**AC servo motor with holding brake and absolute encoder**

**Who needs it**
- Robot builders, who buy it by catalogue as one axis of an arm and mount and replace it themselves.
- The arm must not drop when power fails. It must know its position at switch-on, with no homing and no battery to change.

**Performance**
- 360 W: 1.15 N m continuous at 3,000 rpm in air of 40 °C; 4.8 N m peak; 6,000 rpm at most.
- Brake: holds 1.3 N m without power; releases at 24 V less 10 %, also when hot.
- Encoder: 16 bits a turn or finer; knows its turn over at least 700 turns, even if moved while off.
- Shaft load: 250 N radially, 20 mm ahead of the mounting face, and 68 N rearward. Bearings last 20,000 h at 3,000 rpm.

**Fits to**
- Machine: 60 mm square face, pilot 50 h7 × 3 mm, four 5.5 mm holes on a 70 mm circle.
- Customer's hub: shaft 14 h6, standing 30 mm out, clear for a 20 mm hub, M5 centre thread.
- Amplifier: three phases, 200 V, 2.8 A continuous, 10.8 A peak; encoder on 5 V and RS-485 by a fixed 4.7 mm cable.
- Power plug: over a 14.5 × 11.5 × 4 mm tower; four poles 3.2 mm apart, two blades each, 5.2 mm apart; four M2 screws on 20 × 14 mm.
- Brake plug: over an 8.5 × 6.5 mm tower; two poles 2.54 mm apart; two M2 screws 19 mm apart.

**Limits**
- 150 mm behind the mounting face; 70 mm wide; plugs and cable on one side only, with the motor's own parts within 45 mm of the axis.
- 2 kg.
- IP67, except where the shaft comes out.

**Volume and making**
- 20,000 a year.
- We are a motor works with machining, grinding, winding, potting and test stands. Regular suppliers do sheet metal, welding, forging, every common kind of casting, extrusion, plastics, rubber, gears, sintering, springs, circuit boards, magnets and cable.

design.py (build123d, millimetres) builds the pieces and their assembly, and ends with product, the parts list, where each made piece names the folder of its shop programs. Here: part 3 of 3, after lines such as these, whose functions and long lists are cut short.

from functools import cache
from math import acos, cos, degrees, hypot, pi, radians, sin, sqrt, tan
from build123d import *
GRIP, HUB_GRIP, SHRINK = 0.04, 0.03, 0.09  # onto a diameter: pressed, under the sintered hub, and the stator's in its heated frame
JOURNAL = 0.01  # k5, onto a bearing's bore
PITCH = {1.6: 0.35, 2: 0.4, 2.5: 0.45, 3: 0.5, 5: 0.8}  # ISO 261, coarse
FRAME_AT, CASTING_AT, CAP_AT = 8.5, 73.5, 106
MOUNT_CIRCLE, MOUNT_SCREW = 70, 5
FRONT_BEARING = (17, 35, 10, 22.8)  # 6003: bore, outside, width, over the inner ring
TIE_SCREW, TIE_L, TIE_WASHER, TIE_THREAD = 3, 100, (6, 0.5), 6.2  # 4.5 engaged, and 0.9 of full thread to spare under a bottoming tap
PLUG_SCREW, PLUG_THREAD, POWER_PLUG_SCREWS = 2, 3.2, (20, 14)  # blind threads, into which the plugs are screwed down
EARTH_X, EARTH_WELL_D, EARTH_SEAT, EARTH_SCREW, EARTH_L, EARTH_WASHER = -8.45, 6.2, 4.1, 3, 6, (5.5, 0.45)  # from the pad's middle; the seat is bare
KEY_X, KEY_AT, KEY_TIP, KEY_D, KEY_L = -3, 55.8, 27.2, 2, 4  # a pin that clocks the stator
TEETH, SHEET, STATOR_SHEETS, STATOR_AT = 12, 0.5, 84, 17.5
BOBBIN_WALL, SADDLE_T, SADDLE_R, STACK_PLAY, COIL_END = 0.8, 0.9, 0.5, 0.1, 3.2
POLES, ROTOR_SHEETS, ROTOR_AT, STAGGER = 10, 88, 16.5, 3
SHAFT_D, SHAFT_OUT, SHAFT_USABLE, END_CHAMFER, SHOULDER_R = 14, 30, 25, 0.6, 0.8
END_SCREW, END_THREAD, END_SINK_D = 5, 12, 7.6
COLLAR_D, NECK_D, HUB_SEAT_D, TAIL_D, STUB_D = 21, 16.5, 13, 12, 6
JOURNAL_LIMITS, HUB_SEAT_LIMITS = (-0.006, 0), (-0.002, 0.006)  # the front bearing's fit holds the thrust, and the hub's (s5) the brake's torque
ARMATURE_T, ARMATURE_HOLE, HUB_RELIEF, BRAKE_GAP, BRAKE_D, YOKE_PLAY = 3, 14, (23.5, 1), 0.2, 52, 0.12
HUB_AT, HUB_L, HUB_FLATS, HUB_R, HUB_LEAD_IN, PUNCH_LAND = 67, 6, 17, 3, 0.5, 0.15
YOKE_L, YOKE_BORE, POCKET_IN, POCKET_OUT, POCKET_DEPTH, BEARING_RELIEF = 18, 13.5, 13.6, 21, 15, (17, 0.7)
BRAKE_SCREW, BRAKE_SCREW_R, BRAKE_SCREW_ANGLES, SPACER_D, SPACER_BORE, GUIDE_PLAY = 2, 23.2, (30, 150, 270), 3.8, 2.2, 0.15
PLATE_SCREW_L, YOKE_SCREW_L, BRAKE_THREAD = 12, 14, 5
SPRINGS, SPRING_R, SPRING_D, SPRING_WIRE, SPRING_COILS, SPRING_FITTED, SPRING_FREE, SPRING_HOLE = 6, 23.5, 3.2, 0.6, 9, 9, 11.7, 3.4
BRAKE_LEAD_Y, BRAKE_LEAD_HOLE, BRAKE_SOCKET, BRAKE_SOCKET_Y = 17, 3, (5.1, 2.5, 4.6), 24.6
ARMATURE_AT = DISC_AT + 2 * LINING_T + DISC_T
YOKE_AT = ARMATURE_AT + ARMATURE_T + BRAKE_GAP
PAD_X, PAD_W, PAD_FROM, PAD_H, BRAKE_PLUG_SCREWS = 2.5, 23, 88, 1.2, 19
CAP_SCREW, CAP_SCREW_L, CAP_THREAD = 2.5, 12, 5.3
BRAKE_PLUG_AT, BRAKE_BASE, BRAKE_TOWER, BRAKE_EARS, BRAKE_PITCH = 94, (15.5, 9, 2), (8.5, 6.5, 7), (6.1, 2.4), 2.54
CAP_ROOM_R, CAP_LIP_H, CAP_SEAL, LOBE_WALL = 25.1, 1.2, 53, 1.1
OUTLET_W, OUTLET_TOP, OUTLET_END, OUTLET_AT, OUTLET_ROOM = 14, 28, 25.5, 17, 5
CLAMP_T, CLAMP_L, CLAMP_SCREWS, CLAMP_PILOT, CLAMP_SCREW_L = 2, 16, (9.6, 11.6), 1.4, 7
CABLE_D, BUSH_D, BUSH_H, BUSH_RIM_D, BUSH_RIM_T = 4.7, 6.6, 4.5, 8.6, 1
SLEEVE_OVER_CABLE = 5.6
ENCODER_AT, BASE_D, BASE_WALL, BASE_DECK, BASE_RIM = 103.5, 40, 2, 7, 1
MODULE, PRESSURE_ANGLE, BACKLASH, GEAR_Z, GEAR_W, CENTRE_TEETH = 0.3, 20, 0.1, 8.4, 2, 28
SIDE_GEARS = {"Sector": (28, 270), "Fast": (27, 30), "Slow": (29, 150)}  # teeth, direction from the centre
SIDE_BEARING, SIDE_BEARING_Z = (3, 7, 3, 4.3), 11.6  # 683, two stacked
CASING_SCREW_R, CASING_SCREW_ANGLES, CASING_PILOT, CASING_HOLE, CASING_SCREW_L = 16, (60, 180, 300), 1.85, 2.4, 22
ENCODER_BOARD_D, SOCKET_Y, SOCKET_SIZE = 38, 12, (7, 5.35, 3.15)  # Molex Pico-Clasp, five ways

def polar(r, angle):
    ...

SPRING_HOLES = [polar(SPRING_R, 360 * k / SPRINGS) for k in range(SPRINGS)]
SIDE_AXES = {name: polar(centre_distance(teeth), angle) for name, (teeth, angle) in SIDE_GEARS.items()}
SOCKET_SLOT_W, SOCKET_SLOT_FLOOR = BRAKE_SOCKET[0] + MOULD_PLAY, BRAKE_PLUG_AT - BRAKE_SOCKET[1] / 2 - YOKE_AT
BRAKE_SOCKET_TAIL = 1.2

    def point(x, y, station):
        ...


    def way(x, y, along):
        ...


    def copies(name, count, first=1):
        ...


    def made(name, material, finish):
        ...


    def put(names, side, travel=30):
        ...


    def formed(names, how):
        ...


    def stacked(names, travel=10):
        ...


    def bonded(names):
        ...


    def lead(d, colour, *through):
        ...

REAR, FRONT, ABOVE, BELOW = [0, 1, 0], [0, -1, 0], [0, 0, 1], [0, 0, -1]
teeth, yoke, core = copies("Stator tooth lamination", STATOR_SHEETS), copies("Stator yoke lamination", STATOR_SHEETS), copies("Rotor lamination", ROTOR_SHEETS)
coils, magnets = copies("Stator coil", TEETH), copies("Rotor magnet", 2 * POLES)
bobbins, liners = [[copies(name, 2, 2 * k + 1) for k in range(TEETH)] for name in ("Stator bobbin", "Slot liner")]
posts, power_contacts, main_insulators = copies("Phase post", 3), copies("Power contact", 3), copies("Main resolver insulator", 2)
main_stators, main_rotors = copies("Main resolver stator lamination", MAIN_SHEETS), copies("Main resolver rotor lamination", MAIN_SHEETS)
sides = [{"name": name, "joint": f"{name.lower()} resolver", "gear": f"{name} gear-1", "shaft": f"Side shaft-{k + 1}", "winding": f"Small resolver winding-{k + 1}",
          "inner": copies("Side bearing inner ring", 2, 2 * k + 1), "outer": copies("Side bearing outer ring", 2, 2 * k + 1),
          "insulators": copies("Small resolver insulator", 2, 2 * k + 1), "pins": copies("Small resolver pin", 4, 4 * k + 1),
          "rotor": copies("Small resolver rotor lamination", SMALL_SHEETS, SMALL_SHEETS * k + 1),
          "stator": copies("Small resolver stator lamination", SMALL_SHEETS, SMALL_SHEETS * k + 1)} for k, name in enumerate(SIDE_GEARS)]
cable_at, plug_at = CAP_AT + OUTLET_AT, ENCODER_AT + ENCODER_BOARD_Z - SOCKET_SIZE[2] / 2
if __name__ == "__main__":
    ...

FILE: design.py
    cable_loops = [(1, 120, 70), (7, 114, 78), (16, 110, 85), (26, 111, 90), (36, 112, 88), (40, 110, 80), (40, 101, 73), (34, 91, 68), (23, 87, 66), (13, 87, 68), (7, 89, 74), (5, 94, 81),
                   (5, 105, 85), (10, 118, 84), (20, 122, 81), (28, 111, 80), (31, 94, 80), (27, 78, 81), (19, 71, 81), (10, 71, 81), (2, 81, 80), (-4, 104, 76), (-3, 126, 73), (11, 135, 72),
                   (26, 130, 77), (39, 115, 85), (40, 94, 93)]  # a heat-shrink sleeve covers the last span
    cable_ways = [list((Vector(b) - Vector(a)).normalized()) for a, b in zip([point(0, OUTLET_TOP + BUSH_H, cable_at), *cable_loops], [*cable_loops[1:], (37, 78, 99)])]
    service_loop = [(21, plug_at - 2.5, (0, -1)), (20.6, CAP_AT + 1.2, (0, -1)), (22.5, CAP_AT - 0.8, (1, 0)), (24.4, CAP_AT + 1.2, (0, 1)), (22.6, cable_at - 2.5, (0, 1)), (CAP_ROOM_R - 0.5, cable_at, (1, 0))]  # lets the cap stand 30 off
    cores = ("red", "black", "white", "blue", "grey")  # 5 V, return, data, data, shield

    product = {
        "name": "AC servo motor, 60 mm flange, 360 W, with brake and batteryless absolute encoder",
        "yearly": 20000,
        "pieces": {
            **made("Front flange", "aluminium A380", "aluminium"),
            **made("Frame", "aluminium 6063-T6", "black paint"),
            **made("Rear casting", "aluminium A380", "#8f8f8a aluminium"),
            **made("Cap", "PBT-GF30 V0", "black plastic"),
            **made("Cable clamp", "PBT-GF30 V0", "black plastic"),
            **made("Cable bush", "rubber NBR", "black rubber"),
            **made("Rating label", "PET", "white plastic"),
            **made("Approval label", "PET", "light grey plastic"),
            **made("Power receptacle", "PBT-GF30 V0", "black plastic"),
            **made("Brake receptacle", "PBT-GF30 V0", "black plastic"),
            **made("Power contact", "brass C260", "gold"),
            **made("Earth contact", "brass C260", "gold"),
            **made("Brake contact", "brass C260", "gold"),
            **made("Stator tooth lamination", "electrical steel M400-50A", "steel"),
            **made("Stator yoke lamination", "electrical steel M400-50A", "steel"),
            **made("Stator bobbin", "PPS-GF40", "beige plastic"),
            **made("Ring board", "FR4", "green"),
            **made("Shaft", "steel C45", "steel"),
            **made("Rotor lamination", "electrical steel M400-50A", "steel"),
            **made("Brake hub", "sintered steel", "steel"),
            **made("Brake disc", "stainless steel 430", "stainless steel"),
            **made("Brake lining", "bakelite", "brown plastic"),
            **made("Brake plate", "mild steel S235", "zinc steel"),
            **made("Brake armature", "mild steel S235", "zinc steel"),
            **made("Brake yoke", "mild steel S235", "zinc steel"),
            **made("Brake bobbin", "PPS-GF40", "beige plastic"),
            **made("Brake spring", "spring steel", "steel"),
            **made("Brake spacer", "stainless steel 304", "stainless steel"),
            **made("Encoder base", "PPS-GF40", "dark grey plastic"),
            **made("Encoder casing", "PPS-GF40", "dark grey plastic"),
            **made("Encoder end plate", "galvanised steel DX51D", "zinc steel"),
            **made("Encoder shaft", "stainless steel 303", "stainless steel"),
            **made("Side shaft", "stainless steel 304", "stainless steel"),
            **made("Centre gear", "acetal (POM)", "white plastic"),
            **made("Sector gear", "acetal (POM)", "white plastic"),
            **made("Fast gear", "acetal (POM)", "white plastic"),
            **made("Slow gear", "acetal (POM)", "white plastic"),
            **made("Main resolver stator lamination", "electrical steel M400-50A", "steel"),
            **made("Main resolver rotor lamination", "electrical steel M400-50A", "steel"),
            **made("Small resolver stator lamination", "electrical steel M400-50A", "steel"),
            **made("Small resolver rotor lamination", "electrical steel M400-50A", "steel"),
            **made("Main resolver insulator", "PPS-GF40", "beige plastic"),
            **made("Small resolver insulator", "PPS-GF40", "beige plastic"),
            **made("Encoder board", "FR4", "green"),
            # coils, liners, wrap and potting are wound, folded or poured here; what is bought is their wire, paper, tape and resin
            "Stator coil": {"bought": "self-bonding enamelled copper wire 0.53, grade 2, class F, 49 turns", "material": "copper", "finish": "copper", "grams": 10.3},
            "Slot liner": {"bought": "aramid insulating paper 0.2, class H", "material": "aramid paper", "finish": "#e9dfc4 plastic", "grams": 0.16, "flexible": True},
            "Brake coil": {"bought": "enamelled copper wire 0.212, class F, 1270 turns, 24 V 8.4 W", "material": "copper", "finish": "copper", "grams": 45},
            "Main resolver winding": {"bought": "enamelled copper wire 0.08: excitation, sine and cosine", "material": "copper", "finish": "copper", "grams": 1.5},
            "Small resolver winding": {"bought": "enamelled copper wire 0.06: four coils as a bridge", "material": "copper", "finish": "copper", "grams": 0.2},
            "Stator potting": {"bought": "filled epoxy potting resin, class F", "material": "epoxy resin", "finish": "#3a3226 plastic", "grams": 20},
            "Brake receptacle potting": {"bought": "filled epoxy potting resin, class F", "material": "epoxy resin", "finish": "#3a3226 plastic", "grams": 0.02},
            "Rotor magnet": {"bought": "sintered NdFeB loaf magnet N48SH 22 x 8.4 x 2.6, nickel plated", "material": "NdFeB", "finish": "nickel", "grams": 2.9},
            "Magnet wrap": {"bought": "resin-impregnated glass-fibre banding tape 0.15", "material": "glass fibre", "finish": "#d9c98f plastic", "grams": 1.2},
            "Front bearing inner ring": {"bought": "BEARING 6003"}, "Front bearing outer ring": {"bought": "BEARING 6003"},
            "Rear bearing inner ring": {"bought": "BEARING 6900"}, "Rear bearing outer ring": {"bought": "BEARING 6900"},
            "Side bearing inner ring": {"bought": "BEARING 683"}, "Side bearing outer ring": {"bought": "BEARING 683"},
            "Circlip": {"bought": "internal circlip DIN 472 35 x 1.5", "material": "spring steel", "finish": "blackened steel", "grams": 3, "flexible": True},
            "Wave washer": {"bought": "wave spring washer 21.6 x 17.6 x 0.3, free height 1.5, for a 22 bearing", "material": "spring steel", "finish": "blackened steel", "grams": 0.3, "flexible": True},
            "Flange O-ring": {"bought": "ORING 53x1"}, "Housing O-ring": {"bought": "ORING 54x1"}, "Cap O-ring": {"bought": f"ORING {CAP_SEAL}x1"}, "Brake O-ring": {"bought": "ORING 5x1"},
            # every machine screw but the earth screw, which has its lock washer, goes in with thread locker; the through screws take 0.6 N m
            "Through screw": {"bought": f"button-head screw M3 x {TIE_L} with captive washer, class 8.8", "material": "steel", "finish": "blackened steel", "grams": 5.9,
                              "threads": [{"male": True, "d": TIE_SCREW, "pitch": PITCH[TIE_SCREW], "from": [0, 0, 20 - TIE_L], "to": [0, 0, TIE_WASHER[1] - TIE_L]}]},
            "Cap screw": {"bought": f"ISO4762 M2.5x{CAP_SCREW_L}"}, "Clamp screw": {"bought": f"TAPPING 1.7x{CLAMP_SCREW_L}", "finish": "blackened steel"},
            "Brake receptacle screw": {"bought": "ISO7045 M1.6x5", "finish": "blackened steel"}, "Earth screw": {"bought": f"ISO7380 M3x{EARTH_L}", "finish": "zinc steel"},
            "Earth lock washer": {"bought": "serrated conical lock washer 3.2 x 5.5 x 0.45", "material": "spring steel", "finish": "zinc steel", "grams": 0.05},
            "Key pin": {"bought": f"ISO2338 {KEY_D}x{KEY_L}"},
            "Brake plate screw": {"bought": f"countersunk screw ISO 7046 M2 x {PLATE_SCREW_L}", "material": "steel", "finish": "zinc steel", "grams": 0.3,
                                  "threads": [{"male": True, "d": BRAKE_SCREW, "pitch": PITCH[BRAKE_SCREW], "from": [0, 0, -1.2], "to": [0, 0, -PLATE_SCREW_L]}]},
            "Brake yoke screw": {"bought": f"ISO4762 M2x{YOKE_SCREW_L}"},
            "Encoder base screw": {"bought": "ISO7045 M2x6"}, "Encoder shaft screw": {"bought": "ISO4762 M3x16"}, "Encoder casing screw": {"bought": f"TAPPING 2.2x{CASING_SCREW_L}"},
            "Lead liner": {"bought": "silicone insulating sleeving, bore 4", "material": "silicone", "finish": "white rubber"},
            "Yoke liner": {"bought": "silicone insulating sleeving, bore 2.5", "material": "silicone", "finish": "white rubber"},
            "Phase post": {"bought": "tinned brass solder pin 1 x 2.6", "material": "brass", "finish": "tin", "grams": 0.02},
            "Small resolver pin": {"bought": "tinned bronze terminal pin 0.5 x 4.2", "material": "phosphor bronze", "finish": "tin", "grams": 0.007},
            "Brake socket": {"bought": "low-profile socket, 2 ways, pitch 2.54, 3 A, 125 C", "material": "PPS", "finish": "black plastic", "grams": 0.15},
            "Main resolver header": {"bought": "pin header 2 x 3, pitch 2, pins 14 long, 125 C", "material": "PPS", "finish": "black plastic", "grams": 0.2},
            "Main resolver socket": {"bought": "board socket 2 x 3, pitch 2, 125 C", "material": "PPS", "finish": "black plastic", "grams": 0.2},
            "Encoder socket": {"bought": "Molex Pico-Clasp 202396-0507 socket, 5 ways, 105 C", "material": "PA6", "finish": "white plastic", "grams": 0.1},
            "Encoder plug": {"bought": "Molex Pico-Clasp keyed plug, 5 ways, 105 C", "material": "PA6", "finish": "white plastic", "grams": 0.1}},
        "bodies": {
            "housing": ["Front flange-1", "Frame-1", "Rear casting-1", "Cap-1"],
            # the lined disc turns with the rotor, but floats along its square hub by the brake's gap
            "rotor": ["Shaft-1", *core, *magnets, "Magnet wrap-1", "Front bearing inner ring-1", "Rear bearing inner ring-1", "Brake hub-1", "Brake disc-1", *copies("Brake lining", 2),
                      "Encoder shaft-1", "Encoder shaft screw-1", *main_rotors, "Centre gear-1"],
            "armature": ["Brake armature-1"],
            **{s["joint"]: [s["shaft"], s["gear"], *s["inner"], *s["rotor"]] for s in sides}},
        "joins": [
            # the sheets carry a bonding varnish and are baked into stacks
            *bonded(teeth), *bonded(yoke), *bonded(main_stators), *bonded(main_rotors), *[j for s in sides for j in (*bonded(s["stator"]), *bonded(s["rotor"]))],
            *[[sheet, "Frame-1", "press"] for sheet in yoke],
            *[[a, b, "press"] for a, b in zip(teeth, yoke)],
            ["Key pin-1", "Frame-1", "press"],
            *[[name, end, "tie"] for name, ends in zip(coils, bobbins) for end in ends],
            *[[name, paper, "glue"] for name, papers in zip(coils, liners) for paper in papers],
            *[[name, "Stator potting-1", "glue"] for name in (*coils, "Ring board-1", teeth[0], yoke[0], "Frame-1", "Power receptacle-1")],
            *[[name, "Ring board-1", "solder"] for name in (*coils, *posts)],
            *[[a, b, "solder"] for a, b in zip(posts, power_contacts)],
            *[[sheet, "Shaft-1", "press"] for sheet in core],
            *[[name, core[k // POLES * ROTOR_SHEETS // 2], "glue"] for k, name in enumerate(magnets)],
            *[[name, "Magnet wrap-1", "glue"] for name in magnets],
            *[[name, "Shaft-1", "press"] for name in ("Front bearing inner ring-1", "Rear bearing inner ring-1", "Brake hub-1")],
            ["Circlip-1", "Front flange-1", "snap"],
            *[[name, "Brake disc-1", "glue"] for name in copies("Brake lining", 2)],
            ["Brake coil-1", "Brake bobbin-1", "tie"], ["Brake bobbin-1", "Brake yoke-1", "glue"],  # the wound bobbin is potted in its pocket
            *[[name, "Power receptacle-1", "press"] for name in (*power_contacts, "Earth contact-1")], ["Power receptacle-1", "Frame-1", "glue"],
            *[[name, "Brake receptacle-1", "press"] for name in copies("Brake contact", 2)],
            *[[name, "Brake receptacle potting-1", "glue"] for name in ("Brake receptacle-1", *copies("Brake contact", 2))],
            ["Brake socket-1", "Brake yoke-1", "glue"],

            ["Lead liner-1", "Rear casting-1", "glue"], ["Yoke liner-1", "Brake yoke-1", "glue"], ["Rating label-1", "Frame-1", "glue"], ["Approval label-1", "Frame-1", "glue"],
            ["Encoder end plate-1", "Encoder base-1", "glue"], [main_stators[0], "Encoder base-1", "glue"],
            [main_insulators[0], main_stators[-1], "glue"], [main_insulators[1], main_stators[0], "glue"], *[["Main resolver winding-1", name, "tie"] for name in main_insulators],
            ["Main resolver header-1", main_insulators[0], "glue"], ["Main resolver winding-1", "Main resolver header-1", "solder"],
            *[[sheet, "Encoder shaft-1", "glue"] for sheet in main_rotors], ["Centre gear-1", "Encoder shaft-1", "press"],
            ["Encoder shaft screw-1", "Shaft-1", "glue"],  # thread locker
            *[[name, s["shaft"], "press"] for s in sides for name in (s["gear"], *s["inner"])],
            *[[name, s["shaft"], "glue"] for s in sides for name in s["rotor"]],
            *[[name, "Encoder casing-1", "glue"] for s in sides for name in s["outer"]],
            *[[s["stator"][0], "Encoder casing-1", "glue"] for s in sides],
            *[[name, sheet, "glue"] for s in sides for name, sheet in zip(s["insulators"], (s["stator"][-1], s["stator"][0]))],
            *[[s["winding"], name, "tie"] for s in sides for name in s["insulators"]],
            *[j for s in sides for name in s["pins"] for j in ([name, s["insulators"][0], "glue"], [name, s["winding"], "solder"], [name, "Encoder board-1", "solder"])],
            ["Main resolver socket-1", "Encoder board-1", "solder"], ["Encoder socket-1", "Encoder board-1", "solder"], ["Encoder plug-1", "Encoder socket-1", "press"]],
        "joints": [
            {"name": "shaft", "type": "hinge", "on": "housing", "moves": "rotor", "at": point(0, 0, 0), "axis": FRONT, "after": {"brake": BRAKE_GAP}},
            {"name": "brake", "type": "slide", "on": "housing", "moves": "armature", "at": point(0, 0, ARMATURE_AT), "axis": REAR, "range": [0, BRAKE_GAP]},
            *[{"name": s["joint"], "type": "hinge", "on": "housing", "moves": s["joint"], "at": point(*SIDE_AXES[s["name"]], ENCODER_AT + SIDE_BEARING_Z + SIDE_BEARING[2]), "axis": FRONT} for s in sides]],
        "stops": [{"joint": "brake", "at": 0, "between": ["Brake armature-1", "Brake lining-2"]}, {"joint": "brake", "at": BRAKE_GAP, "between": ["Brake armature-1", "Brake yoke-1"]}],
        "couples": [{"follows": s["joint"], "drive": "shaft", "ratio": -CENTRE_TEETH / SIDE_GEARS[s["name"]][0], "between": [s["gear"], "Centre gear-1"]} for s in sides],
        "springs": [{"copy": name, "from": ["housing", point(x, y, YOKE_AT - BRAKE_GAP + SPRING_FITTED)], "to": ["armature", point(x, y, YOKE_AT - BRAKE_GAP)]}
                    for name, (x, y) in zip(copies("Brake spring", SPRINGS), SPRING_HOLES)],
        "drives": [{"joint": "shaft", "by": ["Stator coil-1", "Rotor magnet-1"], "rated": 1.15, "peak": 4.8, "speed": 36000, "brake": True}],
        # Supply rails, all from the servo amplifier in its own cabinet, which also has the fuses, the brake coil's suppressor and the stop circuit:
        #   motor: three phases, 200 V, 2.8 A rated, 10.8 A peak -> power contacts (two blades a pole) -> three posts -> ring board -> twelve coils in star
        #   earth: earth contact -> its own screw and lock washer -> a bare seat in the frame
        #   brake: 24 V, 0.35 A from the amplifier's brake output -> brake contacts -> socket on the yoke -> two yellow leads -> brake coil; a stop cuts it, and the springs close the brake
        #   encoder: 5 V, 0.1 A and an RS-485 pair -> encoder cable -> plug -> encoder board -> socket and header to the main resolver, four pins to each small one
        # The finished motor is spun once on the test stand: the board's memory takes each resolver's offset and cyclic error, and the angle to the magnets from the back EMF.
        "cables": [
            *[lead(0.6, "yellow", (point(PAD_X + side * BRAKE_PITCH / 2, BRAKE_SOCKET_Y - BRAKE_SOCKET[2] - BRAKE_SOCKET_TAIL, BRAKE_PLUG_AT), way(0, -1, 0)),
                   (point(PAD_X + side * 0.5, BRAKE_LEAD_Y - 0.3, YOKE_AT + SOCKET_SLOT_FLOOR - 0.6), way(0, 0, -1)),
                   (point(PAD_X + side * 0.5, BRAKE_LEAD_Y - 0.3, YOKE_AT + POCKET_DEPTH - BOBBIN_WALL), way(0, 0, -1))) for side in (-1, 1)],
            *[lead(0.6, colour, (point(k - 2, SOCKET_Y + SOCKET_SIZE[1] + 2, plug_at), way(0, 1, 0)), *[(point(0.7 * (k - 2), y, station), way(0, *heading)) for y, station, heading in service_loop]) for k, colour in enumerate(cores)],
            {"d": CABLE_D, "finish": "black rubber", "through": [["housing", point(0, CAP_ROOM_R - 0.5, cable_at), ABOVE], ["housing", point(0, OUTLET_TOP + BUSH_H, cable_at), ABOVE],
                                                                 *[["housing", list(p), w] for p, w in zip(cable_loops[:-1], cable_ways)]]},
            {"d": SLEEVE_OVER_CABLE, "finish": "black plastic", "through": [["housing", list(p), w] for p, w in zip(cable_loops[-2:], cable_ways[-2:])]},
            *[lead(0.8, colour, (list(cable_loops[-1]), cable_ways[-1]), ([28 + 2 * k, 74 + k, 101 - k % 2 * 3], [0.15 * k - 0.6, -0.8, 0.3])) for k, colour in enumerate(cores)]],
        "order": [
            # stator
            {"group": "teeth", "steps": stacked(teeth)},
            {"group": "yoke", "steps": stacked(yoke)},
            *[{"group": f"wound bobbin {k + 1}", "steps": [{"put": bobbins[k]}, formed(coils[k], "wound"), formed(liners[k], "wound")]} for k in range(TEETH)],
            {"group": "ring board", "steps": [{"put": ["Ring board-1"]}, put(posts, REAR, 10)]},
            {"group": "stator", "steps": [{"put": ["@teeth"]}, *[put(f"@wound bobbin {k + 1}", way(*polar(1, 360 * k / TEETH), 0), 15) for k in range(TEETH)],
                                          put("@yoke", FRONT, 50), put("@ring board", REAR, 10)]},
            {"group": "power receptacle", "steps": [{"put": ["Power receptacle-1"]}, put(power_contacts, BELOW, 15)]},
            # the tails are soldered to their posts through the frame's open rear end, and the earth bond is tested, before the resin goes in
            {"group": "frame", "steps": [{"put": ["Frame-1"]}, put("Key pin-1", ABOVE, 10), put("@stator", REAR, 65), put("Earth contact-1", ABOVE, 10), put("Earth lock washer-1", ABOVE, 10),
                                         put("Earth screw-1", ABOVE, 15), put("@power receptacle", ABOVE, 15), formed("Stator potting-1", "poured")]},
            # rotor
            # the sheets are stacked on a mandrel and pressed on together, and the magnets are magnetised after wrapping
            {"group": "rotor", "steps": [{"put": ["Shaft-1"]}, *[put(sheet, REAR, 90) for sheet in core],
                                         *[put(name, way(*polar(1, STAGGER * (k // POLES) + 360 * k / POLES), 0), 10) for k, name in enumerate(magnets)],
                                         formed("Magnet wrap-1", "wound"), put("Brake hub-1", REAR, 40)]},
            # brake
            {"group": "brake coil", "steps": [{"put": ["Brake bobbin-1"]}, formed("Brake coil-1", "wound")]},
            {"group": "friction disc", "steps": [{"put": ["Brake disc-1"]}, put("Brake lining-1", FRONT, 10), put("Brake lining-2", REAR, 10)]},
            {"group": "brake", "steps": [{"put": ["Brake yoke-1"]}, put("Yoke liner-1", REAR, 10), put("@brake coil", FRONT, 20), put("Brake socket-1", REAR, 10),
                                         put(copies("Brake spring", SPRINGS), FRONT, 15), put("Brake armature-1", FRONT, 15),
                                         put(copies("Brake spacer", 3), FRONT, 15), put("@friction disc", FRONT, 15), put("Brake plate-1", FRONT, 15), put(copies("Brake plate screw", 3), FRONT, 20)]},
            {"group": "brake receptacle", "steps": [{"put": ["Brake receptacle-1"]}, put(copies("Brake contact", 2), BELOW, 10),
                                                    formed("Brake receptacle potting-1", "poured"), put("Brake O-ring-1", BELOW, 10)]},
            # the brake, released by 24 V, goes over its hub in the open; then the rear bearing is pressed on by its inner ring
            {"group": "rotor and brake", "steps": [{"put": ["@rotor"]}, put("@brake", REAR, 45), put(["Rear bearing inner ring-1", "Rear bearing outer ring-1"], REAR, 15)]},
            {"group": "rear casting", "steps": [{"put": ["Rear casting-1"]}, put("Wave washer-1", FRONT, 35), put("Lead liner-1", ABOVE, 10), put("Housing O-ring-1", FRONT, 10)]},
            # encoder
            {"group": "main resolver stator", "steps": [*stacked(main_stators), put(main_insulators[0], REAR, 10), put(main_insulators[1], FRONT, 10), put("Main resolver header-1", REAR, 10),
                                                        formed("Main resolver winding-1", "wound")]},
            {"group": "encoder base", "steps": [{"put": ["Encoder base-1"]}, put("@main resolver stator", REAR, 10), put("Encoder end plate-1", FRONT, 10)]},
            {"group": "main resolver rotor", "steps": stacked(main_rotors)},
            {"group": "encoder shaft", "steps": [{"put": ["Encoder shaft-1"]}, put("@main resolver rotor", REAR, 10), put("Centre gear-1", REAR, 10)]},
            *[{"group": f"{s['joint']} rotor", "steps": stacked(s["rotor"])} for s in sides],
            *[{"group": f"{s['joint']} stator", "steps": [*stacked(s["stator"]), put(s["insulators"][0], REAR, 10), put(s["insulators"][1], FRONT, 10), put(s["pins"], REAR, 10),
                                                          formed(s["winding"], "wound")]} for s in sides],
            {"group": "encoder board", "steps": [{"put": ["Encoder board-1"]}, put(["Encoder socket-1", "Main resolver socket-1"], FRONT, 10)]},
            # the casing is finished and soldered on the bench, and only plugs onto the main resolver
            {"group": "encoder casing", "steps": [{"put": ["Encoder casing-1"]}, *[step for s in sides for step in (
                *[put([a, b], REAR, 15) for a, b in zip(s["inner"], s["outer"])], put(s["shaft"], REAR, 20), put(s["gear"], FRONT, 10),
                put(f"@{s['joint']} rotor", REAR, 10), put(f"@{s['joint']} stator", REAR, 10))], put("@encoder board", REAR, 10)]},
            {"group": "cap", "steps": [{"put": ["Cap-1"]}, put("Cap O-ring-1", FRONT, 10), put("Cable bush-1", ABOVE, 10), put("Cable clamp-1", ABOVE, 10), put(copies("Clamp screw", 4), ABOVE, 10)]},
            # the motor, built up on its flange; a tube through the flange's hole backs the front bearing's inner ring, and the casting only slides over the rear one
            {"put": ["Front flange-1"]}, put(["Front bearing inner ring-1", "Front bearing outer ring-1"], REAR, 20), put("Circlip-1", REAR, 10), put("Flange O-ring-1", REAR, 10),
            put("@frame", REAR, 15), put("@rotor and brake", REAR, 110), put("@rear casting", REAR, 45), put(copies("Through screw", 4), REAR, 110), put(copies("Brake yoke screw", 3), REAR, 25),
            put("@brake receptacle", ABOVE, 15), put(copies("Brake receptacle screw", 2), ABOVE, 10),
            put("@encoder base", REAR, 15), put(copies("Encoder base screw", 2), REAR, 15), put("@encoder shaft", REAR, 25), put("Encoder shaft screw-1", REAR, 25),
            put("@encoder casing", REAR, 20), put(copies("Encoder casing screw", 3), REAR, 25), put("Encoder plug-1", ABOVE, 15),
            put("@cap", REAR, 30), put(copies("Cap screw", 4), REAR, 30), put("Rating label-1", way(1, 0, 0), 10), put("Approval label-1", way(-1, 0, 0), 10)],
        "show": [{"move": {"brake": BRAKE_GAP}, "seconds": 0.4}, {"move": {"shaft": 720}, "seconds": 2.2}, {"move": {"shaft": 540}, "seconds": 0.9},
                 {"move": {"shaft": 1440}, "seconds": 2.1}, {"move": {"brake": 0}, "seconds": 0.4}],
        "tolerances": {"Shaft": {"features": [{"at": [(FRONT_BEARING[0] + JOURNAL) / 2, 0, FRONT_BEARING[2] / 2], "size": list(JOURNAL_LIMITS)},
                                              {"at": [(HUB_SEAT_D + HUB_GRIP) / 2, 0, HUB_AT + HUB_L / 2], "size": list(HUB_SEAT_LIMITS)}]}},
        "carries": [{"on": ["Shaft-1"], "newtons": 250}],
        "stands": False, "mounted": ["Front flange-1"], "part_of": "servo axis of a robot, with its amplifier",
        # IP67 holds with both plugs screwed down, and leaves out the shaft's passage and the cable's free end
        "spec": {"grams": 1720, "volts": 200, "watts": 360, "ip": 67,
                 "mates": [["Front flange-1", f"PCD {MOUNT_CIRCLE}"], ["Shaft-1", f"M{END_SCREW}"], ["Frame-1", f"M{PLUG_SCREW}"], ["Rear casting-1", f"M{PLUG_SCREW}"]],
                 "loads": [{"on": "Shaft-1", "newtons": 250, "way": BELOW, "at": point(0, 0, -20)}, {"on": "Shaft-1", "newtons": 68, "way": REAR, "at": point(0, 0, -SHAFT_OUT)},
                           {"joint": "shaft", "newton_metres": 4.8}]},
    }
